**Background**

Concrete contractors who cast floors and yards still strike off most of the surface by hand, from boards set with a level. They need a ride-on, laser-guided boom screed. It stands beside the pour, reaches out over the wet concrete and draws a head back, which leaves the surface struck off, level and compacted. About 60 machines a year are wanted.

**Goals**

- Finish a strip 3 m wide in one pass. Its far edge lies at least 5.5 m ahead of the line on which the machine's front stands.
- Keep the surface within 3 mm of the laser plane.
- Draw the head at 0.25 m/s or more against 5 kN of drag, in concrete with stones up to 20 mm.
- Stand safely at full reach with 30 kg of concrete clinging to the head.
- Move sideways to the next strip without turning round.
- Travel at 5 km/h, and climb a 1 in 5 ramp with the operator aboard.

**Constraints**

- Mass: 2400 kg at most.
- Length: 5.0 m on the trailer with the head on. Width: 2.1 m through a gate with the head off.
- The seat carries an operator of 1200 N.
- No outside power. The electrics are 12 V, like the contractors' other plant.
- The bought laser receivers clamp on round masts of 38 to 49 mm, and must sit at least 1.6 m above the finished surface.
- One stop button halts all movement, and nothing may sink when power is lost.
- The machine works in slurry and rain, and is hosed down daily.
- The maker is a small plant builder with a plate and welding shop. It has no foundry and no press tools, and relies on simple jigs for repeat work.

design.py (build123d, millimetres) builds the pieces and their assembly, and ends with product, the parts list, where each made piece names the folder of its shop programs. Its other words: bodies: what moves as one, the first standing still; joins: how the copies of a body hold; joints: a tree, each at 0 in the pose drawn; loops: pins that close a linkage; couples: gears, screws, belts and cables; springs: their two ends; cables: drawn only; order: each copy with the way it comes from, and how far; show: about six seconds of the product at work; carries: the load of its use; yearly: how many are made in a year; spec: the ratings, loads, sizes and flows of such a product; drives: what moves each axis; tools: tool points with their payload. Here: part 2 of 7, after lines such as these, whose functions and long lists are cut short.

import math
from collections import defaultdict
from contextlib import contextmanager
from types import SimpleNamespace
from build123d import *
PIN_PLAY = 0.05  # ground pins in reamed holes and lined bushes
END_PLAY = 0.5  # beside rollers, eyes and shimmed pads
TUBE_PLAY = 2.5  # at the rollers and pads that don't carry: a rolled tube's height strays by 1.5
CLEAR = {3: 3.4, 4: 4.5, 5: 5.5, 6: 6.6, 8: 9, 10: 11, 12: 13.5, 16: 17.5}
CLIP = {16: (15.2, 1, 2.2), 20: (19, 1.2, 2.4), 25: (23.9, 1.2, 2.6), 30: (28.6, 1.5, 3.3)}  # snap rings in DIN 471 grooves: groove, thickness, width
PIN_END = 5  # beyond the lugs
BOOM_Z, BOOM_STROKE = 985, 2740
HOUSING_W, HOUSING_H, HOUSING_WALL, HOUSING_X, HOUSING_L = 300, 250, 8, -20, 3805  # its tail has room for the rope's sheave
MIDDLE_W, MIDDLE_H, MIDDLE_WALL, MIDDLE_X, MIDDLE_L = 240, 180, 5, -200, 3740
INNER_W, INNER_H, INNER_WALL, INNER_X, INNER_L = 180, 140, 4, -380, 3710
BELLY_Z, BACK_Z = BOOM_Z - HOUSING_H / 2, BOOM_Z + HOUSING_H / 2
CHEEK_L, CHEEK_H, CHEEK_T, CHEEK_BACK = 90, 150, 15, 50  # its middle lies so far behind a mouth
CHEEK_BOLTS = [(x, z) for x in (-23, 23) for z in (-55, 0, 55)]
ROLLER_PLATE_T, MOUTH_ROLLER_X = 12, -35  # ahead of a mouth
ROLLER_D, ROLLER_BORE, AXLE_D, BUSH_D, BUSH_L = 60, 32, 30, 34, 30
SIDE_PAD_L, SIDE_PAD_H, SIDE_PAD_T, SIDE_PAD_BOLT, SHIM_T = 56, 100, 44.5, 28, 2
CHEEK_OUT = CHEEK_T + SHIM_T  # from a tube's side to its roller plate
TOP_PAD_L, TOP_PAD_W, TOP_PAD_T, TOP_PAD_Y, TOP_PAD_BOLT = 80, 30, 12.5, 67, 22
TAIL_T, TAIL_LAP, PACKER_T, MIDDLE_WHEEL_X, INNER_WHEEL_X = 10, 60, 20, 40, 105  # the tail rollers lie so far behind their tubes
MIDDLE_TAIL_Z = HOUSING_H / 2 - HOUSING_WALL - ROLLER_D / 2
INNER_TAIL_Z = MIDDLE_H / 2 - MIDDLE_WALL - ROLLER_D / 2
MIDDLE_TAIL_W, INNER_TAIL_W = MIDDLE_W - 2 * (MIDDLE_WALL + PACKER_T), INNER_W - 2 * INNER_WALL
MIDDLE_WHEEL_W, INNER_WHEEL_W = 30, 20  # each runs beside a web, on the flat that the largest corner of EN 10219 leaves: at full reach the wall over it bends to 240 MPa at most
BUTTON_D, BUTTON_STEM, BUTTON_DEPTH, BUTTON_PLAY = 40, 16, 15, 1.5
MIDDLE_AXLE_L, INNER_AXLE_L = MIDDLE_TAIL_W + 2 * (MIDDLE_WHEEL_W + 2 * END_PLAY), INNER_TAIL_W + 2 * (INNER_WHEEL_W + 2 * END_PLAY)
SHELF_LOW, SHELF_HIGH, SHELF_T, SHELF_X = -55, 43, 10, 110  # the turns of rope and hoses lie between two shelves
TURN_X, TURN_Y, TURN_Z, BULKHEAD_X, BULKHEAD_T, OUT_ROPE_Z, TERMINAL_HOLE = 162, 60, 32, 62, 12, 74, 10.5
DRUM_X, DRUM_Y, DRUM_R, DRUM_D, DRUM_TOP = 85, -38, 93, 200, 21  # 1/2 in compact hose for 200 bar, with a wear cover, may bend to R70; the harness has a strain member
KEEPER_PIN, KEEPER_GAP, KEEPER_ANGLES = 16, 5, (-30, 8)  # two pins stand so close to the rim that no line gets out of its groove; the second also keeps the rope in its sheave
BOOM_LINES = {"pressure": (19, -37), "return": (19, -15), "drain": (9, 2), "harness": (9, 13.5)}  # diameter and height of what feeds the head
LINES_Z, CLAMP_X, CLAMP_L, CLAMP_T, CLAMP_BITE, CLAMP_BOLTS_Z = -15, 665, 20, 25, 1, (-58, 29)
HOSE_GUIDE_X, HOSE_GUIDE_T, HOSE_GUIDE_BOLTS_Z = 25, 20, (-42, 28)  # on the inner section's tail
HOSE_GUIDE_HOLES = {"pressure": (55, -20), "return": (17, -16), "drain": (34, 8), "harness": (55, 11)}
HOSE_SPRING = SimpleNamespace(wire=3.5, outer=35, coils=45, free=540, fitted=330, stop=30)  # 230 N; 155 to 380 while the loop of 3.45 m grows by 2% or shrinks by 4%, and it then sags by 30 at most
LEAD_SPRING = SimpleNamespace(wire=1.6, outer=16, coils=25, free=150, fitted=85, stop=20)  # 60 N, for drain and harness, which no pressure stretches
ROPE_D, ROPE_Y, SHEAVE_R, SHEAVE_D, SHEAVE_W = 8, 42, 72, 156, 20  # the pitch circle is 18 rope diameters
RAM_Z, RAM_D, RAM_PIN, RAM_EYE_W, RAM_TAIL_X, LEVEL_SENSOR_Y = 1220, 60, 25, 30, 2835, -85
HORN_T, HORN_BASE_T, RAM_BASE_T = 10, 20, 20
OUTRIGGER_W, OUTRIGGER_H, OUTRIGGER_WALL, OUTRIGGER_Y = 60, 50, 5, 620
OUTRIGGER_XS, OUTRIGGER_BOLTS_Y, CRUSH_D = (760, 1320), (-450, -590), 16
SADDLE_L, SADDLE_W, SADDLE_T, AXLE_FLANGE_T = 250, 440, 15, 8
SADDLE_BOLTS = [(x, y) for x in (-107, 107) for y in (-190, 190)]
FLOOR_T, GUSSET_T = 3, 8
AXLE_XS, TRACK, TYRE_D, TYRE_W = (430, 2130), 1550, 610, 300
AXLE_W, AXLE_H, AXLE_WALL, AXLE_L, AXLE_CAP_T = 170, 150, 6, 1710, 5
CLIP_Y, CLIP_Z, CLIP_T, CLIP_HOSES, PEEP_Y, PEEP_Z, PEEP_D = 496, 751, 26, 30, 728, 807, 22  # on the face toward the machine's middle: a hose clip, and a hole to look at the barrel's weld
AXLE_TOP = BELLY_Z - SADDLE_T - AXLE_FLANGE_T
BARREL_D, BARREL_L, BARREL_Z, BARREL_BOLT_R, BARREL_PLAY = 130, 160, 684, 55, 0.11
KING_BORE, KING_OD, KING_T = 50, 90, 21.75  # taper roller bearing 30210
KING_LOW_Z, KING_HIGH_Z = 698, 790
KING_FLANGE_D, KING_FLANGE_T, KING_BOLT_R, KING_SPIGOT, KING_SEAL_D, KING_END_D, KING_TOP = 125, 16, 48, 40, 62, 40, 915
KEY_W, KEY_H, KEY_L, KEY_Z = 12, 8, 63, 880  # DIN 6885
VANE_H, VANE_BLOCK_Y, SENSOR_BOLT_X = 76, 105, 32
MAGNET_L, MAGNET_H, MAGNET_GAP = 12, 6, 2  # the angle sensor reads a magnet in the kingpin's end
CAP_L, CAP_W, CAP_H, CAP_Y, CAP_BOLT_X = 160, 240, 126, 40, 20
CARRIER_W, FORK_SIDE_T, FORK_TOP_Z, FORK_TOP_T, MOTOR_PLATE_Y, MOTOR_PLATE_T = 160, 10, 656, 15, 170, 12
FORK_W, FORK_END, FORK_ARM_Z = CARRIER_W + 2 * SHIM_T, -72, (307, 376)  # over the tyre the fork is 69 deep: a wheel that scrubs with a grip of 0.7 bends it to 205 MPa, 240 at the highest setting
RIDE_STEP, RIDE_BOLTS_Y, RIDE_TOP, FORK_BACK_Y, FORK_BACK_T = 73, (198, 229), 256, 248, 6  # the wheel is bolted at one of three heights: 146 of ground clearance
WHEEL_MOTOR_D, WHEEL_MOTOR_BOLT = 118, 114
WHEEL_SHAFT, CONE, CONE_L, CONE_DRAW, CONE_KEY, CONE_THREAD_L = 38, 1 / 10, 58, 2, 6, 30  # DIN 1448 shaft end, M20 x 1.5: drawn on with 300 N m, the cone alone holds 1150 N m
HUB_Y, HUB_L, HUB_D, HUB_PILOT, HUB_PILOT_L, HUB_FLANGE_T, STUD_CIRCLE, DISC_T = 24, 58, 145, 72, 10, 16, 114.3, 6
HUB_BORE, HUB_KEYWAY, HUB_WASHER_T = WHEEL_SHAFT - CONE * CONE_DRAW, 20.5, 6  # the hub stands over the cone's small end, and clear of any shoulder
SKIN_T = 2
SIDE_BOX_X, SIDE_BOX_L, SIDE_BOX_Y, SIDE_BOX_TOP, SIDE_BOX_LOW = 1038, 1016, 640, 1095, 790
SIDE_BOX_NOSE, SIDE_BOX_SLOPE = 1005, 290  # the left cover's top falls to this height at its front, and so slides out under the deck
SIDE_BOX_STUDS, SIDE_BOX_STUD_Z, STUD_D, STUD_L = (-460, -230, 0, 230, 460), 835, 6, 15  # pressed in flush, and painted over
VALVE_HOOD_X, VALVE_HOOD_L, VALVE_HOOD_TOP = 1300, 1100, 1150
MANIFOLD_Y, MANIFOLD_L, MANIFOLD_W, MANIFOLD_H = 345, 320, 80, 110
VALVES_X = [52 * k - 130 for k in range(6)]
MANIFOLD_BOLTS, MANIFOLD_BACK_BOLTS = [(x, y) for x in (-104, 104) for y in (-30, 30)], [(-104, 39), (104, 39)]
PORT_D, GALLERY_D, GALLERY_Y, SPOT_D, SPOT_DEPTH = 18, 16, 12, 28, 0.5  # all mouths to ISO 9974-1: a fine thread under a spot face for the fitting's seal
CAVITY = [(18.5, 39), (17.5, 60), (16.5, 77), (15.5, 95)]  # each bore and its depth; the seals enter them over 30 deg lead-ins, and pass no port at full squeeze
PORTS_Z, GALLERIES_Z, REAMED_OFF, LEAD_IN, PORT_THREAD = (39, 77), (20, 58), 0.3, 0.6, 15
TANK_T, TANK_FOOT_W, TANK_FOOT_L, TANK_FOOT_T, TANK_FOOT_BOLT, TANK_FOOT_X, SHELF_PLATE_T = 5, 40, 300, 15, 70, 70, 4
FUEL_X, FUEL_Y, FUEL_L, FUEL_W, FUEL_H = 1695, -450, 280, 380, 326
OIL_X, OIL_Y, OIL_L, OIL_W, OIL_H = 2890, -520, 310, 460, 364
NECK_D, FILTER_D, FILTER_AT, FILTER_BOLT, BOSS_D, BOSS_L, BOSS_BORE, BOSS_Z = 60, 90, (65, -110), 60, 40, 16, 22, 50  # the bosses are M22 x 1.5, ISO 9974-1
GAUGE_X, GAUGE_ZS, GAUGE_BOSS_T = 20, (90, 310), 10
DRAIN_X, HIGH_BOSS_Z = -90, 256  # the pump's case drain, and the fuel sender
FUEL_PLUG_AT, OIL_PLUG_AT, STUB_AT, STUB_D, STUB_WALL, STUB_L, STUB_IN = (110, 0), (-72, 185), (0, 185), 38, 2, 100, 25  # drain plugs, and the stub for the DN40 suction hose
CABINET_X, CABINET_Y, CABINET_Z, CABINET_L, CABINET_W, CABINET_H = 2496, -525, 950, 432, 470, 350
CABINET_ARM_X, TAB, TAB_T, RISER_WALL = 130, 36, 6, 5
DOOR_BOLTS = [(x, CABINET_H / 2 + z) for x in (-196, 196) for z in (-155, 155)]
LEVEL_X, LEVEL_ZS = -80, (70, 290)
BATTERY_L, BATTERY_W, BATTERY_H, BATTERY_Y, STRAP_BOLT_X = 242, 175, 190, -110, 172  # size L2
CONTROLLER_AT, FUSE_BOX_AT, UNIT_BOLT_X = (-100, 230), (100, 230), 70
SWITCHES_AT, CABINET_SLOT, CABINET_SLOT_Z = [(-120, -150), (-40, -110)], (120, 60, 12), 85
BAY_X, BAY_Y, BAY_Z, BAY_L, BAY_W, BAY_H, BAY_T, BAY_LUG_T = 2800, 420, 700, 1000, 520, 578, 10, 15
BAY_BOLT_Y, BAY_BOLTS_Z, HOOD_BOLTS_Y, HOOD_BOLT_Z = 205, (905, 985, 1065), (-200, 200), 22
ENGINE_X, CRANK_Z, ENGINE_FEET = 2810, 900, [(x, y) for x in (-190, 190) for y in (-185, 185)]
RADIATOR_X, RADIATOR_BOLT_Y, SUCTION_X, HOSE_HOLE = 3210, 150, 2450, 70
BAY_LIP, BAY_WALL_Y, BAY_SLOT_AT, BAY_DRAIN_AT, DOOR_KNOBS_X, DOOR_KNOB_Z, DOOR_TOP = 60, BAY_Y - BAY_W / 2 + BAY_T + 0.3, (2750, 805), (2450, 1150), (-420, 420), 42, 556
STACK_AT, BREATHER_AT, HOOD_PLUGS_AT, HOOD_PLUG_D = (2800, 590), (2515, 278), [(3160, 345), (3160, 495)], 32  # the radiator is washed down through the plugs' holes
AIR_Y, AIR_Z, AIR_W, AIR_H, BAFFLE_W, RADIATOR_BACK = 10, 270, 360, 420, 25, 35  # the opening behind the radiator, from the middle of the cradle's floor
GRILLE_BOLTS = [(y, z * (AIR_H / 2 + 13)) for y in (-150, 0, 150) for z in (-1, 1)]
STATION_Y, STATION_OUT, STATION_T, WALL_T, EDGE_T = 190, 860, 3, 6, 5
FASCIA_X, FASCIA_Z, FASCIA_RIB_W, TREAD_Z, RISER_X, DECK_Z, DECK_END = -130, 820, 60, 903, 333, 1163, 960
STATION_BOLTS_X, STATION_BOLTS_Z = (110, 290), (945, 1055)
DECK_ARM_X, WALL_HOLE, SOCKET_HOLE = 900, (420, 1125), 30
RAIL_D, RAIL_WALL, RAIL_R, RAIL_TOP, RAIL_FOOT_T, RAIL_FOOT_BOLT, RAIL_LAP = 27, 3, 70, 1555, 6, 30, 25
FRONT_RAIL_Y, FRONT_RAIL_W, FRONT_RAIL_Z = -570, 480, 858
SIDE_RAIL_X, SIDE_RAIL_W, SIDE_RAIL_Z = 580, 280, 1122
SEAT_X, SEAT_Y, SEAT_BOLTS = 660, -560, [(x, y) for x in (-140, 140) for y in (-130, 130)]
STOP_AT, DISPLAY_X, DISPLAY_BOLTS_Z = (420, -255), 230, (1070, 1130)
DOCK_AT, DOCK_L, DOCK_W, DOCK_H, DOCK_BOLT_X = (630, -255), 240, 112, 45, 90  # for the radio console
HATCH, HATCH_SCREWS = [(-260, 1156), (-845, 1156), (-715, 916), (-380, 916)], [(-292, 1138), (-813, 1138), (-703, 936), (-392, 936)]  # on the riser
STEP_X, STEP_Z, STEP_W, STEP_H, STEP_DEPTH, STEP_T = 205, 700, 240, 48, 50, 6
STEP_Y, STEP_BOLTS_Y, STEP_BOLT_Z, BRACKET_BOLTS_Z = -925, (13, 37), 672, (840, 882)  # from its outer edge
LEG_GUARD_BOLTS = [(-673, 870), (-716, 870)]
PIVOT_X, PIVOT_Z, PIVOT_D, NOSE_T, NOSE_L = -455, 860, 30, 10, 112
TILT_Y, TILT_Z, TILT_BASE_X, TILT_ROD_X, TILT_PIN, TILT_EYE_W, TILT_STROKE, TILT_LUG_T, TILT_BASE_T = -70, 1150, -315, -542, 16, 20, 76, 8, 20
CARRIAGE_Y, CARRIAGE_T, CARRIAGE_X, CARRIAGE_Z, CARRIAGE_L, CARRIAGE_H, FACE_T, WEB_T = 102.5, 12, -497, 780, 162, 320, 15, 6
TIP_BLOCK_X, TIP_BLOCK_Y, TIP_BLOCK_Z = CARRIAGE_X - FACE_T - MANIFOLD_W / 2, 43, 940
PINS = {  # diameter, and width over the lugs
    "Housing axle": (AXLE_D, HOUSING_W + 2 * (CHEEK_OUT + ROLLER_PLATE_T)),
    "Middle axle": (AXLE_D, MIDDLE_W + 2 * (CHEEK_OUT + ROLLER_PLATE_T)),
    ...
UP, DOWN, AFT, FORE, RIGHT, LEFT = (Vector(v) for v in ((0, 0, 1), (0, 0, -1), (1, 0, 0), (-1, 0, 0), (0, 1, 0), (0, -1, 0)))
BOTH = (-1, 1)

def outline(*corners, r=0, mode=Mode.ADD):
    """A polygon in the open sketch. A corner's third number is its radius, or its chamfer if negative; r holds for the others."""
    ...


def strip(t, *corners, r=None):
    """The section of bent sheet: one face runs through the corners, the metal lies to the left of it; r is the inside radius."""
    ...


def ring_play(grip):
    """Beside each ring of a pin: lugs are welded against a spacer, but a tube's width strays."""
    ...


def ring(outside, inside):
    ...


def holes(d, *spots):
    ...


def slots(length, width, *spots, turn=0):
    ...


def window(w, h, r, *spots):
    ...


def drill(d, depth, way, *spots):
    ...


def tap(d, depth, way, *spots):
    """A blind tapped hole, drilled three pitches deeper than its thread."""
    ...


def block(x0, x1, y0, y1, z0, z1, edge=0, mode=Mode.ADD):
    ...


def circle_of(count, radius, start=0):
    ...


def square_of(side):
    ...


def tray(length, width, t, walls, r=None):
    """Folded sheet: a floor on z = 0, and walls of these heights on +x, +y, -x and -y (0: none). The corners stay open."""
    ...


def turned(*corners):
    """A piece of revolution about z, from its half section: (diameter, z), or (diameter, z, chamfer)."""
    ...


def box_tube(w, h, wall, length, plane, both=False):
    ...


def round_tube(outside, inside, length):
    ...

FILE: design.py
def roller(room):
    """Thick tube, with a seat for a lined bush in each end."""
    end = room / 2 - END_PLAY
    half = [(ROLLER_BORE, end - BUSH_L), (BUSH_D, end - BUSH_L), (BUSH_D, end, 0.5), (ROLLER_D, end, 2)]
    return turned(*half, *[(c[0], -c[1], *c[2:]) for c in half[::-1]])


def make_housing_roller():
    return roller(HOUSING_W + 2 * CHEEK_OUT)


def make_middle_roller():
    return roller(MIDDLE_W + 2 * CHEEK_OUT)


def make_middle_tail_roller():
    end = MIDDLE_WHEEL_W / 2
    return turned((BUSH_D, -end, 0.5), (ROLLER_D, -end, 1), (ROLLER_D, end, 1), (BUSH_D, end, 0.5))


def make_inner_tail_roller():
    end = INNER_WHEEL_W / 2
    return turned((BUSH_D, -end, 0.5), (ROLLER_D, -end, 1), (ROLLER_D, end, 1), (BUSH_D, end, 0.5))


def pin(d, grip):
    """A ground pin with a ring groove outside each lug."""
    groove, thick, _ = CLIP[d]
    shank, seat = d - PIN_PLAY, grip / 2 + ring_play(grip)
    half = [(shank, seat), (groove, seat), (groove, seat + thick + 0.1), (shank, seat + thick + 0.1), (shank, grip / 2 + PIN_END, 0.8), (0, grip / 2 + PIN_END)]
    return turned(*half, *[(c[0], -c[1], *c[2:]) for c in half[::-1]])


def tail_axle(length):
    """With a seat for a button in each end."""
    end = length / 2
    half = [(0, end - BUTTON_DEPTH - 2), (BUTTON_STEM, end - BUTTON_DEPTH - 2), (BUTTON_STEM, end, 0.5), (AXLE_D - PIN_PLAY, end, 0.4)]
    return turned(*half, *[(c[0], -c[1], *c[2:]) for c in half[::-1]])


def make_housing_axle():
    return pin(*PINS["Housing axle"])


def make_middle_axle():
    return pin(*PINS["Middle axle"])


def make_turn_pin():
    return pin(*PINS["Turn pin"])


def make_keeper_pin():
    return pin(*PINS["Keeper pin"])


def make_ram_pin():
    return pin(*PINS["Ram pin"])


def make_leg_pin():
    return pin(*PINS["Leg pin"])


def make_pivot_pin():
    return pin(*PINS["Pivot pin"])


def make_tilt_pin():
    return pin(*PINS["Tilt pin"])


def make_post_pin():
    return pin(*PINS["Post pin"])


def make_lift_pin():
    return pin(*PINS["Lift pin"])


def make_grade_pin():
    return pin(*PINS["Grade pin"])


def make_middle_tail_axle():
    return tail_axle(MIDDLE_AXLE_L)


def make_inner_tail_axle():
    return tail_axle(INNER_AXLE_L)


def guide_button(thick):
    """Keeps a tail roller on its axle, and slides on the wall of the tube round it"""
    return turned((0, -BUTTON_DEPTH), (BUTTON_STEM + 0.1, -BUTTON_DEPTH, 1), (BUTTON_STEM + 0.1, 0), (BUTTON_D, 0, 0.5), (BUTTON_D, thick, 2), (0, thick))


def make_middle_button():
    return guide_button((HOUSING_W - MIDDLE_AXLE_L) / 2 - HOUSING_WALL - BUTTON_PLAY)


def make_inner_button():
    return guide_button((MIDDLE_W - INNER_AXLE_L) / 2 - MIDDLE_WALL - BUTTON_PLAY)


def make_side_pad():
    with BuildPart() as pad:
        block(-SIDE_PAD_L / 2, SIDE_PAD_L / 2, -SIDE_PAD_H / 2, SIDE_PAD_H / 2, 0, SIDE_PAD_T)
        tap(10, 28, UP, (0, SIDE_PAD_BOLT, 0), (0, -SIDE_PAD_BOLT, 0))
    return pad.part


def make_pad_shim():
    """Changed for a thinner or thicker one, it sets a side pad's play"""
    with BuildPart() as plate:
        with BuildSketch():
            Rectangle(SIDE_PAD_L, SIDE_PAD_H)
            holes(CLEAR[10], (0, SIDE_PAD_BOLT), (0, -SIDE_PAD_BOLT))
        extrude(amount=SHIM_T)
    return plate.part


def make_top_pad():
    with BuildPart() as pad:
        block(-TOP_PAD_L / 2, TOP_PAD_L / 2, -TOP_PAD_W / 2, TOP_PAD_W / 2, 0, TOP_PAD_T)
        drill(5, TOP_PAD_T, UP, (TOP_PAD_BOLT, 0, 0), (-TOP_PAD_BOLT, 0, 0))
    return pad.part


def make_horn_base():
    """It is welded into the tube's corners, so that the cylinder's pull goes straight into the webs."""
    with BuildPart() as plate:
        with BuildSketch():
            RectangleRounded(CHEEK_L, MIDDLE_W, 4)
            holes(CLEAR[5], *[(x * TOP_PAD_BOLT, y * TOP_PAD_Y) for x in BOTH for y in BOTH])
            window(12, 30, 4, (-CHEEK_L / 2, ROPE_Y))  # for the sheave
        extrude(amount=HORN_BASE_T)
    return plate.part


def make_boom_horn():
    high = RAM_Z - BOOM_Z - MIDDLE_H / 2 - HORN_BASE_T
    with BuildPart() as plate:
        with BuildSketch():
            outline((-38, 0), (38, 0), (28, high + 28, 26), (-28, high + 28, 26))
            holes(RAM_PIN, (0, high))
        extrude(amount=HORN_T)
    return plate.part


def make_middle_tail_plate():
    """The hose roller and the sheave reach out through its mouth"""
    roof, front = MIDDLE_H / 2 - MIDDLE_WALL - END_PLAY, TURN_X - SHEAVE_D / 2 - 10
    half = [(-TAIL_LAP, roof, 4), (12, roof, 4), (12, 112, 15), (70, 112, 25), (SHELF_X, 70, 10)]
    mouth = [(SHELF_X, SHELF_LOW), (-8, SHELF_LOW, 6), (-8, DRUM_TOP + 3, 8), (front - 15, DRUM_TOP + 3, 20), (front, SHELF_HIGH, 8), (SHELF_X, SHELF_HIGH)]
    with BuildPart() as plate:
        with BuildSketch():
            outline(*[(c[0], -c[1], *c[2:]) for c in half], *mouth, *half[::-1])
            holes(AXLE_D, (MIDDLE_WHEEL_X, MIDDLE_TAIL_Z), (MIDDLE_WHEEL_X, TUBE_PLAY - MIDDLE_TAIL_Z))
        extrude(amount=TAIL_T)
    return plate.part


def make_tail_packer():
    """Sets a tail plate in from the web, which leaves room for the rollers outside it"""
    with BuildPart() as plate:
        with BuildSketch():
            RectangleRounded(TAIL_LAP - 10, 144, 8)
        extrude(amount=PACKER_T)
    return plate.part


def keeper_spots():
    reach = (DRUM_D + KEEPER_PIN) / 2 + KEEPER_GAP
    return [(DRUM_X + reach * math.cos(angle), DRUM_Y + reach * math.sin(angle)) for angle in map(math.radians, KEEPER_ANGLES)]


def make_turn_shelf():
    """Its front half lies between the tail plates, and its back against their ends"""
    inside, outside = MIDDLE_TAIL_W / 2 - TAIL_T, MIDDLE_TAIL_W / 2 + 17
    half = [(DRUM_X - 27, inside), (SHELF_X, inside), (SHELF_X, outside, 4), (TURN_X + SHEAVE_D / 2, outside, 12)]
    with BuildPart() as plate:
        with BuildSketch():
            outline(*[(c[0], -c[1], *c[2:]) for c in half], *half[::-1])
            holes(AXLE_D, (TURN_X, TURN_Y), (DRUM_X, DRUM_Y))
            holes(KEEPER_PIN, *keeper_spots())
        extrude(amount=SHELF_T)
    return plate.part


def make_inner_tail_plate():
    half = [(-TAIL_LAP, 60, 8), (12, 60, 4), (12, 81, 12), (INNER_WHEEL_X + 28, 81, 22)]
    with BuildPart() as plate:
        with BuildSketch():
            outline(*half, *[(c[0], -c[1], *c[2:]) for c in half[::-1]])
            holes(AXLE_D, (INNER_WHEEL_X, INNER_TAIL_Z), (INNER_WHEEL_X, TUBE_PLAY - INNER_TAIL_Z))
            holes(CLEAR[6], *[(HOSE_GUIDE_X, z) for z in HOSE_GUIDE_BOLTS_Z])
        extrude(amount=TAIL_T)
    return plate.part


def make_tail_bulkhead():
    """The threaded terminals of both ropes are bolted through it; the hoses pass below"""
    side, top = INNER_TAIL_W / 2 - TAIL_T, OUT_ROPE_Z + 9.5
    with BuildPart() as plate:
        with BuildSketch():
            outline((-side, TURN_Z - 12), (side, TURN_Z - 12), (side, top, -3), (-side, top, -3))
            holes(TERMINAL_HOLE, (TURN_Y - SHEAVE_R, TURN_Z))
            slots(30 + TERMINAL_HOLE, TERMINAL_HOLE, (ROPE_Y, OUT_ROPE_Z + 15), turn=90)  # this terminal drops in from above, and its nut clamps it
        extrude(amount=BULKHEAD_T)
    return plate.part


def make_rope_sheave():
    with BuildPart() as sheave:
        add(turned((BUSH_D, -SHEAVE_W / 2, 0.5), (SHEAVE_D, -SHEAVE_W / 2, 1), (SHEAVE_D, SHEAVE_W / 2, 1), (BUSH_D, SHEAVE_W / 2, 0.5)))
        with BuildSketch(Plane.XZ):
            with Locations((SHEAVE_R + 10.5, 0)):
                SlotCenterToCenter(20, ROPE_D + 1)
        revolve(axis=Axis.Z, mode=Mode.SUBTRACT)
    return sheave.part


def make_hose_roller():
    """With a groove for each line"""
    low, bore, rim = SHELF_LOW + END_PLAY, AXLE_D + 0.3, []
    for d, z in BOOM_LINES.values():
        rim += [(DRUM_D, z - d / 2 - 0.25), (2 * DRUM_R - d, z - d / 2 - 0.25), (2 * DRUM_R - d, z + d / 2 + 0.25), (DRUM_D, z + d / 2 + 0.25)]
    return turned((bore, low, 0.5), (60, low), (60, low + 3), (DRUM_D, low + 3, 1), *rim, (DRUM_D, DRUM_TOP, 1), (bore, DRUM_TOP, 0.5))


def make_tail_spacer():
    return round_tube(40, 31, TURN_Z - SHELF_LOW - SHEAVE_W / 2 - END_PLAY)


def make_roller_spacer():
    return round_tube(40, 31, SHELF_HIGH - DRUM_TOP - END_PLAY)


def make_hose_guide():
    """The lines slide through it, and their springs stand on it"""
    side, (low, high) = INNER_TAIL_W / 2 - TAIL_T, HOSE_GUIDE_BOLTS_Z
    with BuildPart() as plate:
        with BuildSketch():
            outline((-side, low - 9), (side, low - 9), (side, high + 9), (-side, high + 9))
            for line, spot in HOSE_GUIDE_HOLES.items():
                holes(BOOM_LINES[line][0] + 3, spot)
        extrude(amount=HOSE_GUIDE_T)
        for out in (FORE, AFT):
            tap(6, 18, -out, *[out * side + (0, z, HOSE_GUIDE_T / 2) for z in HOSE_GUIDE_BOLTS_Z])
    return plate.part


def coil_spring(size):
    return round_tube(size.outer, size.outer - 2 * size.wire, size.fitted)


def make_hose_spring():
    return coil_spring(HOSE_SPRING)


def make_lead_spring():
    return coil_spring(LEAD_SPRING)


def make_hose_clamp():
    """A comb that squeezes the four lines against the outside of the housing's wall, which lies on x = 0"""
    low, high = CLAMP_BOLTS_Z[0] - 8, CLAMP_BOLTS_Z[1] + 8
    with BuildPart() as comb:
        with BuildSketch():
            outline((0, low), (CLAMP_T, low), (CLAMP_T, high), (0, high))
            for d, z in BOOM_LINES.values():
                slots(2 * (d - CLAMP_BITE), d, (0, z))
        extrude(amount=CLAMP_L)
        drill(CLEAR[6], CLAMP_T, AFT, *[(0, z, CLAMP_L / 2) for z in CLAMP_BOLTS_Z])
    return comb.part


def make_long_spacer():
    return round_tube(40, 31, MIDDLE_W / 2 + CHEEK_OUT + ROPE_Y - SHEAVE_W / 2 - END_PLAY)


def make_short_spacer():
    return round_tube(40, 31, MIDDLE_W / 2 + CHEEK_OUT - ROPE_Y - SHEAVE_W / 2 - END_PLAY)


def make_nose_plate():
    """It holds the pivot below and the tilt base above, so that the head's pitch doesn't go through the tube's wall."""
    top, end = BOOM_Z + INNER_H / 2 + TILT_BASE_T - 6 - PIVOT_Z, INNER_X + NOSE_L - PIVOT_X
    with BuildPart() as plate:
        with BuildSketch():
            outline((-32, -32, 28), (25, -32, 28), (110, 65, 20), (end, 65), (end, top), (end - NOSE_L - 8, top), (-32, 40, 30), r=6)
            holes(BUSH_D, (0, 0))
        extrude(amount=NOSE_T)
    return plate.part


def make_tilt_base():
    with BuildPart() as plate:
        with BuildSketch():
            RectangleRounded(NOSE_L, INNER_W, 4)
            window(100, SHEAVE_W + 12, 6, (NOSE_L / 2, ROPE_Y))  # for the sheave
        extrude(amount=TILT_BASE_T)
    return plate.part


def make_tilt_horn():
    high = TILT_Z - BOOM_Z - INNER_H / 2 - TILT_BASE_T
    with BuildPart() as plate:
        with BuildSketch():
            outline((-58, 0), (40, 0), (17, high + 17, 16), (-17, high + 17, 16), (-17, high - 34, 20))
            holes(TILT_PIN, (0, high))
        extrude(amount=TILT_LUG_T)
    return plate.part


# ======================================================================== axles and wheel legs


def make_axle_beam():
    with BuildPart() as tube:
        add(box_tube(AXLE_W, AXLE_H, AXLE_WALL, AXLE_L, Plane.XZ, both=True))
        drill(BARREL_D + BARREL_PLAY, AXLE_H, DOWN, *[(0, y * TRACK / 2, AXLE_H / 2) for y in BOTH])
        for d, y, z in ((6, CLIP_Y, CLIP_Z), (PEEP_D, PEEP_Y, PEEP_Z)):
            drill(d, AXLE_WALL, AFT, *[(-AXLE_W / 2, side * y, z - AXLE_TOP + AXLE_H / 2) for side in BOTH])
    return tube.part


def make_axle_cap():
    with BuildPart() as plate:
        with BuildSketch():
            RectangleRounded(AXLE_W - 4, AXLE_H - 4, 8)
            holes(8, (0, -55), (0, 38))  # drain and vent
        extrude(amount=AXLE_CAP_T)
    return plate.part


def make_axle_flange():
    with BuildPart() as plate:
        with BuildSketch():
            RectangleRounded(SADDLE_L, SADDLE_W, 15)
            holes(CLEAR[12], *SADDLE_BOLTS)
        extrude(amount=AXLE_FLANGE_T)
    return plate.part


def make_kingpin_barrel():
    seat, low, high = KING_OD - 0.04, KING_LOW_Z + KING_T - BARREL_Z, KING_HIGH_Z - BARREL_Z
    with BuildPart() as barrel:
        add(turned((seat, 0, 1), (BARREL_D, 0, 1), (BARREL_D, BARREL_L, 1), (seat, BARREL_L, 1), (seat, high), (80, high), (80, low), (seat, low)))
        tap(10, 18, DOWN, *[(x, y, BARREL_L) for x, y in circle_of(4, BARREL_BOLT_R, 45)])
    return barrel.part


def make_kingpin():
    """From its flange up: seal land, the seats of two bearings, M50 x 1.5 for the nut, and the keyed end, tapped for the magnet"""
    shoulder, nut, top = KING_LOW_Z - FORK_TOP_Z, round(KING_HIGH_Z + KING_T) - FORK_TOP_Z - 1, KING_TOP - FORK_TOP_Z
    with BuildPart() as shaft:
        add(turned((0, -10), (KING_SPIGOT - 0.2, -10, 1), (KING_SPIGOT - 0.2, 0), (KING_FLANGE_D, 0, 1), (KING_FLANGE_D, KING_FLANGE_T, 1), (KING_SEAL_D, KING_FLANGE_T), (KING_SEAL_D, shoulder, 1.5),
                   (KING_BORE + 0.02, shoulder), (KING_BORE + 0.02, nut - 4), (47.5, nut - 4), (47.5, nut), (KING_BORE, nut), (KING_BORE, nut + 15, 1.2), (KING_END_D - 0.04, nut + 15), (KING_END_D - 0.04, top, 1), (0, top)))
        drill(12, KING_FLANGE_T, UP, *[(x, y, 0) for x, y in circle_of(6, KING_BOLT_R)])
        tap(8, MAGNET_L + 3, DOWN, (0, 0, top))
        with BuildSketch(Plane.YZ.offset(KING_END_D / 2 - 5)):
            with Locations((0, KEY_Z - FORK_TOP_Z)):
                SlotOverall(KEY_L, KEY_W, rotation=90)
        extrude(amount=KEY_H, mode=Mode.SUBTRACT)
    return shaft.part


def make_fork_top():
    with BuildPart() as plate:
        with BuildSketch():
            outline((-FORK_W / 2, FORK_END), (FORK_W / 2, FORK_END), (FORK_W / 2, 215), (-FORK_W / 2, 215))
            holes(KING_SPIGOT, (0, 0))
            holes(CLEAR[12], *circle_of(6, KING_BOLT_R))
        extrude(amount=FORK_TOP_T)
    return plate.part


def make_fork_side():
    """Its origin lies on the wheel's axis, in the middle of the tyre, with the machine at its lowest."""
    low, high = FORK_ARM_Z
    with BuildPart() as plate:
        with BuildSketch():
            outline((FORK_END, low + 15), (-20, low, 40), (120, low, 30), (MOTOR_PLATE_Y - 8, 268, 30), (MOTOR_PLATE_Y - 8, -80), (238, -80, 25), (260, -40, 40), (260, 320, 40), (208, high, 30), (FORK_END, high), r=10)
            holes(CLEAR[12], *[(y, RIDE_TOP - k * RIDE_STEP) for y in RIDE_BOLTS_Y for k in range(5)])
            slots(40, 12, (FORK_END + 34, high - 17))  # water runs off the fork's top here
        extrude(amount=FORK_SIDE_T)
    return plate.part


def make_fork_back():
    """A lattice between the fork's sides, over the motor."""
    side = FORK_W / 2
    with BuildPart() as plate:
        with BuildSketch():
            outline((-side, 140), (side, 140), (side, 320), (-side, 320))
            for z in (158, 239):
                outline((-42, z), (42, z), (0, z + 58), r=5, mode=Mode.SUBTRACT)
                for end in BOTH:
                    outline((end * 18, z + 63), (end * 64, z + 63), (end * 64, z), r=5, mode=Mode.SUBTRACT)
        extrude(amount=FORK_BACK_T)
    return plate.part


def make_motor_plate():
    side = CARRIER_W / 2
    with BuildPart() as plate:
        with BuildSketch():
            outline((-side, -78), (side, -78), (side, RIDE_TOP + 20), (-side, RIDE_TOP + 20))
            holes(WHEEL_MOTOR_D + 0.4, (0, 0))
            holes(12, *square_of(WHEEL_MOTOR_BOLT))
            slots(130, 70, (0, 170), turn=90)
        extrude(amount=MOTOR_PLATE_T)
    return plate.part


def make_carrier_cheek():
    """Two of them and the motor plate make the wheel's carrier, which is bolted between the fork's sides."""
    root, end, low = MOTOR_PLATE_Y + MOTOR_PLATE_T, FORK_BACK_Y - 3, RIDE_TOP - 2 * RIDE_STEP
    with BuildPart() as plate:
        with BuildSketch():
            outline((root, -70), (root + 18, -70, 8), (end, low - 30, 20), (end, RIDE_TOP + 20, 8), (root, RIDE_TOP + 20))
            holes(12, *[(y, z) for y in RIDE_BOLTS_Y for z in (low, RIDE_TOP)])
        extrude(amount=MOTOR_PLATE_T)
    return plate.part

def make_carrier_shim():
    """Picked from 1 to 3 thick, it fills what welding and paint leave between carrier and fork"""
    low = RIDE_TOP - 2 * RIDE_STEP
    with BuildPart() as plate:
        with BuildSketch():
            outline((RIDE_BOLTS_Y[0] - 16, low - 20), (RIDE_BOLTS_Y[1] + 16, low - 20), (RIDE_BOLTS_Y[1] + 16, RIDE_TOP + 20), (RIDE_BOLTS_Y[0] - 16, RIDE_TOP + 20), r=6)
            holes(CLEAR[12], *[(y, z) for y in RIDE_BOLTS_Y for z in (low, RIDE_TOP)])
        extrude(amount=SHIM_T)
    return plate.part


def make_wheel_hub():
    back, small = HUB_PILOT_L + HUB_FLANGE_T, HUB_BORE - CONE * HUB_L
    with BuildPart() as hub:
        add(turned((small, 0), (HUB_PILOT - 0.2, 0, 1), (HUB_PILOT - 0.2, HUB_PILOT_L), (HUB_D, HUB_PILOT_L, 1), (HUB_D, back, 1), (HUB_PILOT, back), (HUB_PILOT, HUB_L, 1), (HUB_BORE, HUB_L, 0.5)))
        drill(12, HUB_FLANGE_T, UP, *[(x, y, HUB_PILOT_L) for x, y in circle_of(5, STUD_CIRCLE / 2)])
        block(0, HUB_KEYWAY, -CONE_KEY / 2, CONE_KEY / 2, 0, HUB_L, mode=Mode.SUBTRACT)  # DIN 6885 keyway
    return hub.part


def make_hub_washer():
    with BuildPart() as plate:
        with BuildSketch():
            ring(60, 21)
        extrude(amount=HUB_WASHER_T)
    return plate.part


def make_steering_cover():
    with BuildPart() as cover:
        add(tray(CAP_L, CAP_W, SKIN_T, (CAP_H, CAP_H, CAP_H, 55)))
        drill(CLEAR[6], SKIN_T, UP, *[(x * CAP_BOLT_X, CAP_Y - VANE_BLOCK_Y, 0) for x in BOTH])
    return cover.part


# ======================================================================== boxes, tanks and engine bay


def make_side_cover():
    """Upside down; the side toward the boom is open."""
    half, wide, ends = SIDE_BOX_L / 2, (SIDE_BOX_Y - HOUSING_W / 2 - 2) / 2, SIDE_BOX_TOP - BELLY_Z - FLOOR_T
    knee, nose, bend, low = SIDE_BOX_SLOPE - half, SIDE_BOX_TOP - SIDE_BOX_NOSE, 2 * SKIN_T, SIDE_BOX_TOP - SIDE_BOX_LOW
    with BuildPart() as cover:
        with BuildSketch(Plane.XZ.offset(wide)):
            strip(SKIN_T, (-half, ends), (-half, nose), (knee, 0), (half, 0), (half, ends))
        extrude(amount=bend - 2 * wide)
        with BuildSketch(Plane.YZ.offset(knee + 2)):
            strip(SKIN_T, (wide - bend, 0), (wide, 0), (wide, bend))
        extrude(amount=half - bend - knee - 2)
        with BuildSketch(Plane.XZ.offset(-wide)):
            outline((-half, low), (-half, nose), (knee - 12, bend), (half, bend), (half, low))
        extrude(amount=SKIN_T)
        drill(STUD_D, SKIN_T, LEFT, *[(x, wide, SIDE_BOX_TOP - SIDE_BOX_STUD_Z) for x in SIDE_BOX_STUDS])
    return cover.part


def make_valve_hood():
    """Upside down; the side toward the boom is open."""
    wide, ends = SIDE_BOX_Y - HOUSING_W / 2 - 2, VALVE_HOOD_TOP - BELLY_Z - FLOOR_T
    with BuildPart() as hood:
        add(tray(VALVE_HOOD_L, wide, SKIN_T, (ends, VALVE_HOOD_TOP - SIDE_BOX_LOW, ends, 0)))
        drill(STUD_D, SKIN_T, LEFT, *[(VALVE_HOOD_X - SIDE_BOX_X - x, wide / 2, VALVE_HOOD_TOP - SIDE_BOX_STUD_Z) for x in SIDE_BOX_STUDS[1:]])
        with BuildSketch(Plane.YZ):
            with Locations((-36, VALVE_HOOD_TOP - BELLY_Z)):
                RectangleRounded(110, 170, 20)  # for the main hoses
        extrude(amount=VALVE_HOOD_L, both=True, mode=Mode.SUBTRACT)
    return hood.part


def make_manifold():
    """Six cartridge valves stand in a row; pressure and return galleries graze their cavities, and two work ports leave each"""
    end, side = MANIFOLD_L / 2, MANIFOLD_W / 2
    (mouth, first), *steps = CAVITY
    cavity = [(0, 0), (SPOT_D, 0), (SPOT_D, -SPOT_DEPTH), (20, -SPOT_DEPTH), (20, -PORT_THREAD), (mouth, -PORT_THREAD), (mouth, -first)]  # M20 x 1.5
    for (_, above), (d, depth) in zip(CAVITY, steps):
        cavity += [(d + 1 - REAMED_OFF, -above), (d, -above - LEAD_IN), (d, 1 - depth), (d - REAMED_OFF, 1 - depth), (d - REAMED_OFF, -depth)]
    with BuildPart() as bar:
        block(-end, end, -side, side, 0, MANIFOLD_H)
        with Locations(*[(x, 0, MANIFOLD_H) for x in VALVES_X]):
            add(turned(*dict.fromkeys(cavity), (0, -CAVITY[-1][1])), mode=Mode.SUBTRACT)
        for z in PORTS_Z:
            for d, depth in ((10, side), (PORT_D, PORT_THREAD), (SPOT_D, SPOT_DEPTH)):  # M18 x 1.5
                drill(d, depth, LEFT, *[(x, side, z) for x in VALVES_X])
        for z in GALLERIES_Z:
            for way in (AFT, FORE):
                for d, depth in ((GALLERY_D, end), (20, PORT_THREAD), (SPOT_D, SPOT_DEPTH)):  # M20 x 1.5
                    drill(d, depth, way, way * -end + (0, -GALLERY_Y, z))
        tap(10, 18, UP, *[(x, y, 0) for x, y in MANIFOLD_BOLTS])
        tap(8, 18, RIGHT, *[(x, -side, z) for x, z in MANIFOLD_BACK_BOLTS])
    return bar.part


def tank_shell(length, width, height, high_x):
    """Front wall and both sides."""
    with BuildPart() as shell:
        with BuildSketch():
            strip(TANK_T, (length / 2, width / 2), (-length / 2, width / 2), (-length / 2, -width / 2), (length / 2, -width / 2))
        extrude(amount=height)
        drill(BOSS_BORE + 2, TANK_T, LEFT, (0, width / 2, BOSS_Z), (high_x, width / 2, HIGH_BOSS_Z))
    return shell.part


def tank_wrap(length, width, height):
    """Bottom, rear wall and top; it closes the shell."""
    inside = width / 2 - TANK_T
    with BuildPart() as wrap:
        with BuildSketch(Plane.XZ):
            strip(TANK_T, (TANK_T - length / 2, 0), (length / 2, 0), (length / 2, height), (TANK_T - length / 2, height))
        extrude(amount=width / 2 - TANK_T, both=True)
        with BuildSketch():
            outline((TANK_T - length / 2, -inside, TANK_T), (length, -inside), (length, inside), (TANK_T - length / 2, inside, TANK_T))
        extrude(amount=height, mode=Mode.INTERSECT)
    return wrap.part


def make_fuel_tank_shell():
    return tank_shell(FUEL_L, FUEL_W, FUEL_H, 0)


def make_fuel_tank_wrap():
    with BuildPart() as wrap:
        add(tank_wrap(FUEL_L, FUEL_W, FUEL_H))
        drill(NECK_D - 8, TANK_T, DOWN, (0, 0, FUEL_H))
        drill(BOSS_BORE + 2, TANK_T, UP, (*FUEL_PLUG_AT, 0))
    return wrap.part


def make_oil_tank_shell():
    with BuildPart() as shell:
        add(tank_shell(OIL_L, OIL_W, OIL_H, DRAIN_X))
        drill(12, TANK_T, RIGHT, *[(GAUGE_X, -OIL_W / 2, z) for z in GAUGE_ZS])
    return shell.part


def make_oil_tank_wrap():
    with BuildPart() as wrap:
        add(tank_wrap(OIL_L, OIL_W, OIL_H))
        drill(FILTER_D + 2, TANK_T, DOWN, (*FILTER_AT, OIL_H))
        drill(BOSS_BORE + 2, TANK_T, UP, (*OIL_PLUG_AT, 0))
        drill(STUB_D + 0.4, TANK_T, UP, (*STUB_AT, 0))
    return wrap.part


def make_suction_stub():
    """It stands a little above the tank's floor, so that sludge stays behind."""
    return round_tube(STUB_D, STUB_D - 2 * STUB_WALL, STUB_L)


def make_tank_foot():
    with BuildPart() as plate:
        with BuildSketch():
            RectangleRounded(TANK_FOOT_W, TANK_FOOT_L, 6)
            holes(8, (0, TANK_FOOT_BOLT), (0, -TANK_FOOT_BOLT))
        extrude(amount=TANK_FOOT_T)
    return plate.part


def make_tank_boss():
    return turned((BOSS_BORE, 0), (BOSS_D, 0), (BOSS_D, BOSS_L, 1), (BOSS_BORE, BOSS_L))


def make_gauge_boss():
    with BuildPart() as plate:
        with BuildSketch():
            ring(32, 10)
        extrude(amount=GAUGE_BOSS_T)
    return plate.part


def make_filter_flange():
    with BuildPart() as plate:
        with BuildSketch():
            ring(150, FILTER_D + 1)
            holes(8, *circle_of(4, FILTER_BOLT, 45))
        extrude(amount=10)
    return plate.part


def make_cabinet_shell():
    """Roof and both sides."""
    with BuildPart() as shell:
        with BuildSketch(Plane.XZ):
            strip(SKIN_T, (CABINET_L / 2, SKIN_T), (CABINET_L / 2, CABINET_H), (-CABINET_L / 2, CABINET_H), (-CABINET_L / 2, SKIN_T))
        extrude(amount=CABINET_W / 2, both=True)
        drill(22.5, SKIN_T, DOWN, *[(x, y, CABINET_H) for x, y in SWITCHES_AT])
    return shell.part


def make_cabinet_floor():
    with BuildPart() as plate:
        with BuildSketch():
            Rectangle(CABINET_L, CABINET_W)
            holes(CLEAR[8], (STRAP_BOLT_X, BATTERY_Y), (-STRAP_BOLT_X, BATTERY_Y))
        extrude(amount=SKIN_T)
    return plate.part


def make_cabinet_back():
    side = CABINET_L / 2 - SKIN_T
    with BuildPart() as plate:
        with BuildSketch():
            outline((-side, SKIN_T), (side, SKIN_T), (side, CABINET_H - SKIN_T, SKIN_T), (-side, CABINET_H - SKIN_T, SKIN_T))
            holes(CLEAR[6], *[(x + end * UNIT_BOLT_X, z) for x, z in (CONTROLLER_AT, FUSE_BOX_AT) for end in BOTH])
            window(*CABINET_SLOT, *[(x, CABINET_SLOT_Z) for x, z in (CONTROLLER_AT, FUSE_BOX_AT)])  # wires
        extrude(amount=SKIN_T)
    return plate.part


def make_cabinet_door():
    with BuildPart() as plate:
        with BuildSketch():
            with Locations((0, CABINET_H / 2)):
                RectangleRounded(CABINET_L, CABINET_H, 4)
            holes(CLEAR[6], *DOOR_BOLTS, *[(LEVEL_X, z) for z in LEVEL_ZS])
            slots(190, 16, (LEVEL_X, sum(LEVEL_ZS) / 2), turn=90)
        extrude(amount=SKIN_T)
    return plate.part


def make_cabinet_tab():
    with BuildPart() as plate:
        with BuildSketch():
            RectangleRounded(TAB, TAB, 3)
            holes(6, (0, 0))
        extrude(amount=TAB_T)
    return plate.part


def make_cabinet_riser():
    high = CABINET_Z - BELLY_Z
    with BuildPart() as tube:
        add(box_tube(50, high, RISER_WALL, 260, Plane.XZ, both=True))
        drill(CLEAR[8], RISER_WALL, UP, *[(0, y - sum(OUTRIGGER_BOLTS_Y) / 2, -high / 2) for y in OUTRIGGER_BOLTS_Y])
    return tube.part


def make_battery_strap():
    side = BATTERY_L / 2 + 0.5
    with BuildPart() as strap:
        with BuildSketch(Plane.XZ):
            strip(3, (-STRAP_BOLT_X - 18, 0), (-side, 0), (-side, BATTERY_H), (side, BATTERY_H), (side, 0), (STRAP_BOLT_X + 18, 0))
        extrude(amount=20, both=True)
        drill(CLEAR[8], 3, UP, (STRAP_BOLT_X, 0, 0), (-STRAP_BOLT_X, 0, 0))
    return strap.part


def make_engine_cradle():
    with BuildPart() as cradle:
        add(tray(BAY_L, BAY_W, BAY_T, (BAY_H - SKIN_T, BAY_LIP, BAY_H - SKIN_T, BAY_LIP), r=1.5 * BAY_T))
        drill(CLEAR[10], BAY_T, UP, *[(ENGINE_X - BAY_X + x, y, 0) for x, y in ENGINE_FEET])
        drill(CLEAR[8], BAY_T, UP, *[(RADIATOR_X - BAY_X, y * RADIATOR_BOLT_Y, 0) for y in BOTH])
        drill(CLEAR[10], BAY_L, AFT, *[(-BAY_L / 2, BAY_BOLT_Y - BAY_Y, z - BAY_Z) for z in BAY_BOLTS_Z])
        drill(6, BAY_L, AFT, *[(-BAY_L / 2, y, BAY_H + SKIN_T - HOOD_BOLT_Z) for y in HOOD_BOLTS_Y])
        drill(HOSE_HOLE, BAY_T, AFT, (-BAY_L / 2, 0, CRANK_Z - BAY_Z))  # pressure hose
        drill(HOSE_HOLE, BAY_T, UP, (SUCTION_X - BAY_X, 0, 0), (ENGINE_X - BAY_X, 0, 0))  # suction hose, and the way to the sump's plug
        drill(10, BAY_T, LEFT, *[(x, BAY_W / 2, DOOR_KNOB_Z) for x in DOOR_KNOBS_X])
        with BuildSketch(Plane.YZ.offset(BAY_L / 2)):
            with Locations((AIR_Y, AIR_Z)):
                RectangleRounded(AIR_W, AIR_H, 12)  # the radiator blows out here
        extrude(amount=-BAY_T, mode=Mode.SUBTRACT)
        drill(6, BAY_T, FORE, *[(BAY_L / 2, AIR_Y + y, AIR_Z + z) for y, z in GRILLE_BOLTS])
    return cradle.part


def make_radiator_grille():
    """Over the cradle's opening; it comes off for cleaning the core"""
    with BuildPart() as plate:
        with BuildSketch():
            RectangleRounded(AIR_W + 20, AIR_H + 50, 10)
            with GridLocations(AIR_W / 4, 13, 4, 32):
                SlotOverall(AIR_W / 4 - 5, 10, mode=Mode.SUBTRACT)
            holes(CLEAR[6], *GRILLE_BOLTS)
        extrude(amount=SKIN_T)
    return plate.part


def make_engine_hood():
    with BuildPart() as hood:
        add(tray(BAY_L + 2 * SKIN_T, BAY_W + 4 * SKIN_T + 2, SKIN_T, (45, 45, 45, 45)))
        drill(CLEAR[6], BAY_L + 2 * SKIN_T, AFT, *[(-BAY_L / 2 - SKIN_T, y, HOOD_BOLT_Z) for y in HOOD_BOLTS_Y])
        drill(64, SKIN_T, UP, *[(x - BAY_X, BAY_Y - y, 0) for x, y in (STACK_AT, BREATHER_AT)])
        drill(HOOD_PLUG_D, SKIN_T, UP, *[(x - BAY_X, BAY_Y - y, 0) for x, y in HOOD_PLUGS_AT])
    return hood.part


def make_engine_door():
    """For the daily check. Its top slides up behind the hood's rim, and two knobs hold its foot"""
    with BuildPart() as door:
        with BuildSketch(Plane.YZ):
            strip(SKIN_T, (SKIN_T, 20), (SKIN_T, DOOR_TOP), (-BAY_T, DOOR_TOP))
        extrude(amount=BAY_L / 2, both=True)
        drill(CLEAR[10], SKIN_T, RIGHT, *[(x, 0, DOOR_KNOB_Z) for x in DOOR_KNOBS_X])
        with BuildSketch(Plane.XZ):
            with Locations((0, 300)):
                with GridLocations(152, 12, 6, 34):
                    SlotOverall(140, 8)  # cooling air comes in
        extrude(amount=-SKIN_T, mode=Mode.SUBTRACT)
    return door.part


def make_bay_wall():
    """Shuts fan, belt and silencer off toward the boom"""
    with BuildPart() as plate:
        with BuildSketch():
            outline((BAY_X - BAY_L / 2, BAY_Z + BAY_LIP), (BAY_X + BAY_L / 2, BAY_Z + BAY_LIP), (BAY_X + BAY_L / 2, BAY_Z + BAY_H - SKIN_T), (BAY_X - BAY_L / 2, BAY_Z + BAY_H - SKIN_T))
            window(*CABINET_SLOT, BAY_SLOT_AT, BAY_DRAIN_AT)
        extrude(amount=SKIN_T)
    return plate.part


# ======================================================================== operator's station


def make_station_plate():
    """Fascia, tread, riser and seat deck in one folded sheet."""
    with BuildPart() as sheet:
        with BuildSketch(Plane.XZ.offset(STATION_Y + WALL_T)):
            strip(STATION_T, (DECK_END, DECK_Z - 55), (DECK_END, DECK_Z), (RISER_X, DECK_Z), (RISER_X, TREAD_Z), (FASCIA_X, TREAD_Z), (FASCIA_X, FASCIA_Z))
        extrude(amount=STATION_OUT - STATION_Y - WALL_T)
        drill(CLEAR[8], STATION_T, DOWN, *[(SEAT_X + x, SEAT_Y + y, DECK_Z) for x, y in SEAT_BOLTS])
        drill(CLEAR[6], STATION_T, DOWN, *[(STOP_AT[0] + x * 24, STOP_AT[1], DECK_Z) for x in BOTH])
        drill(16, STATION_T, DOWN, (*STOP_AT, DECK_Z))
        drill(CLEAR[6], STATION_T, DOWN, *[(DOCK_AT[0] + x * DOCK_BOLT_X, DOCK_AT[1], DECK_Z) for x in BOTH])
        drill(CLEAR[6], STATION_T, AFT, *[(RISER_X, y, z) for y, z in HATCH_SCREWS])
        drill(CLEAR[8], STATION_T, AFT, *[(FASCIA_X, y, z) for y, z in LEG_GUARD_BOLTS])
        with BuildSketch(Plane.YZ.offset(RISER_X)):
            outline(*HATCH)
            offset(amount=-45)
            fillet(vertices(), 20)
        extrude(amount=STATION_T, mode=Mode.SUBTRACT)
        drill(CLEAR[8], STATION_T, AFT, *[(FASCIA_X, FRONT_RAIL_Y + leg * FRONT_RAIL_W / 2 + y * RAIL_FOOT_BOLT, FRONT_RAIL_Z) for leg in BOTH for y in BOTH])
    return sheet.part


def make_station_wall():
    """A socket reaches each bolt of the boom's left roller plate through it, and pliers the rings of both axles."""
    end, axle, across = DECK_ARM_X - OUTRIGGER_W / 2 - 4, HOUSING_X + MOUTH_ROLLER_X, (MIDDLE_H + ROLLER_D) / 2
    foot = [(FASCIA_X - 6, FASCIA_Z - 5), (axle - 28, FASCIA_Z - 5), (axle - 28, BOOM_Z - across + 26, 15), (axle + 28, BOOM_Z - across + 26, 15), (axle + 28, BELLY_Z + 5)]
    with BuildPart() as plate:
        with BuildSketch():
            outline(*foot, (520, BELLY_Z + 5), (520, SIDE_BOX_TOP + 6), (end, SIDE_BOX_TOP + 6), (end, DECK_Z + 6), (150, DECK_Z + 6, 30), (40, 1120, 30), (FASCIA_X - 6, 1120, 20), r=8)
            slots(100, 52, (axle, BOOM_Z + across + TUBE_PLAY + 24), turn=90)
            holes(SOCKET_HOLE, *[(HOUSING_X + CHEEK_BACK + x, BOOM_Z + z) for x, z in CHEEK_BOLTS], *[(axle, BOOM_Z + z * SIDE_PAD_BOLT) for z in BOTH])
            holes(CLEAR[12], *[(x, z) for x in STATION_BOLTS_X for z in STATION_BOLTS_Z])
            holes(CLEAR[8], *[(DISPLAY_X, z) for z in DISPLAY_BOLTS_Z])
            holes(30, WALL_HOLE)  # wires
        extrude(amount=WALL_T)
    return plate.part


def make_riser_hatch():
    """Behind it lie the left steering cover and the station's wires."""
    with BuildPart() as plate:
        with BuildSketch():
            outline(*HATCH, r=12)
            holes(CLEAR[6], *HATCH_SCREWS)
        extrude(amount=SKIN_T)
    return plate.part


def make_console_dock():
    with BuildPart() as pan:
        add(tray(DOCK_L, DOCK_W, SKIN_T, (DOCK_H,) * 4))
        drill(CLEAR[6], SKIN_T, UP, (DOCK_BOLT_X, 0, 0), (-DOCK_BOLT_X, 0, 0))
    return pan.part


def make_fascia_rib():
    """Takes the pull on the front rail"""
    with BuildPart() as plate:
        with BuildSketch():
            Rectangle(FASCIA_RIB_W, STATION_OUT - STATION_Y - WALL_T)
        extrude(amount=EDGE_T)
    return plate.part


def make_tread_edge():
    with BuildPart() as plate:
        with BuildSketch():
            outline((FASCIA_X - 4, FASCIA_Z), (RISER_X + 7, FASCIA_Z), (RISER_X + 7, TREAD_Z + 4), (FASCIA_X - 4, TREAD_Z + 4), r=6)
            holes(CLEAR[10], *[(STEP_X, z) for z in BRACKET_BOLTS_Z])
        extrude(amount=EDGE_T)
    return plate.part


def make_deck_gusset():
    with BuildPart() as plate:
        with BuildSketch():
            outline((RISER_X - 4, 975), (RISER_X + 60, 975, 30), (760, SIDE_BOX_TOP + 6, 60), (DECK_END + 4, SIDE_BOX_TOP + 6), (DECK_END + 4, DECK_Z + 4), (RISER_X - 4, DECK_Z + 4), r=6)
            holes(CLEAR[8], *[(SIDE_RAIL_X + leg * SIDE_RAIL_W / 2 + x * RAIL_FOOT_BOLT, SIDE_RAIL_Z) for leg in BOTH for x in BOTH])
        extrude(amount=EDGE_T)
    return plate.part


def make_step():
    side = STEP_W / 2 - EDGE_T
    with BuildPart() as tread:
        with BuildSketch(Plane.XZ):
            strip(STEP_T, (side, -STEP_H), (side, 0), (-side, 0), (-side, -STEP_H))
        extrude(amount=-STEP_DEPTH)
        drill(CLEAR[8], 2 * side, AFT, *[(-side, y, STEP_BOLT_Z - STEP_Z) for y in STEP_BOLTS_Y])
    return tread.part


def make_step_bracket():
    """A back, and two curved cheeks folded out from it."""
    back, side, inner = -STATION_OUT - EDGE_T, STEP_W / 2, STEP_Y + STEP_DEPTH - 2
    with BuildPart() as bracket:
        with BuildSketch():
            strip(EDGE_T, (side, STEP_Y - 5), (side, back), (-side, back), (-side, STEP_Y - 5))
        extrude(amount=TREAD_Z)
        with BuildSketch(Plane.YZ):
            outline((back + 5, TREAD_Z), (-895, TREAD_Z, 12), (STEP_Y, 790, 200), (STEP_Y, 645, 20), (inner, 622, 10), (inner, FASCIA_Z, 0), (back + 5, FASCIA_Z))
        extrude(amount=side, both=True, mode=Mode.INTERSECT)
        drill(CLEAR[8], STEP_W, AFT, *[(-side, STEP_Y + y, STEP_BOLT_Z) for y in STEP_BOLTS_Y])
        drill(CLEAR[10], EDGE_T, LEFT, *[(0, back, z) for z in BRACKET_BOLTS_Z])
    return bracket.part


def make_leg_guard():
    """Hangs from the fascia, in front of the left leg."""
    with BuildPart() as plate:
        with BuildSketch():
            outline((-650, 890), (-760, 890), (-760, 815, 30), (-850, 720, 30), (-850, 600), (-740, 600), (-740, 695, 30), (-650, 790, 30), r=8)
            holes(CLEAR[8], *LEG_GUARD_BOLTS)
        extrude(amount=EDGE_T)
    return plate.part


def make_rail_foot():
    with BuildPart() as plate:
        with BuildSketch():
            RectangleRounded(2 * RAIL_FOOT_BOLT + 28, 66, 8)
            holes(CLEAR[8], (RAIL_FOOT_BOLT, 0), (-RAIL_FOOT_BOLT, 0))
        extrude(amount=RAIL_FOOT_T)
    return plate.part


def hoop(width, height):
    with BuildPart() as tube:
        with BuildLine(Plane.XZ) as path:
            FilletPolyline((-width / 2, 0), (-width / 2, height), (width / 2, height), (width / 2, 0), radius=RAIL_R)
        with BuildSketch(Plane((-width / 2, 0, 0))):
            ring(RAIL_D, RAIL_D - 2 * RAIL_WALL)
        sweep(path=path.wire())
    return tube.part


def make_front_rail():
    return hoop(FRONT_RAIL_W, RAIL_TOP - FRONT_RAIL_Z + RAIL_LAP)


def make_side_rail():
    return hoop(SIDE_RAIL_W, RAIL_TOP - SIDE_RAIL_Z + RAIL_LAP)


# ======================================================================== carriage and lift beam


def make_carriage_cheek():
    with BuildPart() as plate:
        with BuildSketch():
            outline((0, 0), (CARRIAGE_L, 0, 8), (CARRIAGE_L, CARRIAGE_H, 8), (0, CARRIAGE_H))
            holes(PIVOT_D, (PIVOT_X - CARRIAGE_X, PIVOT_Z - CARRIAGE_Z))
        extrude(amount=CARRIAGE_T)
    return plate.part


def make_carriage_face():
    with BuildPart() as plate:
        with BuildSketch():
            with Locations((0, CARRIAGE_H / 2)):
                RectangleRounded(2 * (CARRIAGE_Y + CARRIAGE_T + 7), CARRIAGE_H + 12, 8)
            window(48, 90, 15, (TILT_Y, BOOM_Z + LINES_Z - CARRIAGE_Z))  # hoses
            holes(CLEAR[8], *[(TIP_BLOCK_Y + z, TIP_BLOCK_Z + x - CARRIAGE_Z) for x, z in MANIFOLD_BACK_BOLTS])
        extrude(amount=FACE_T)
    return plate.part
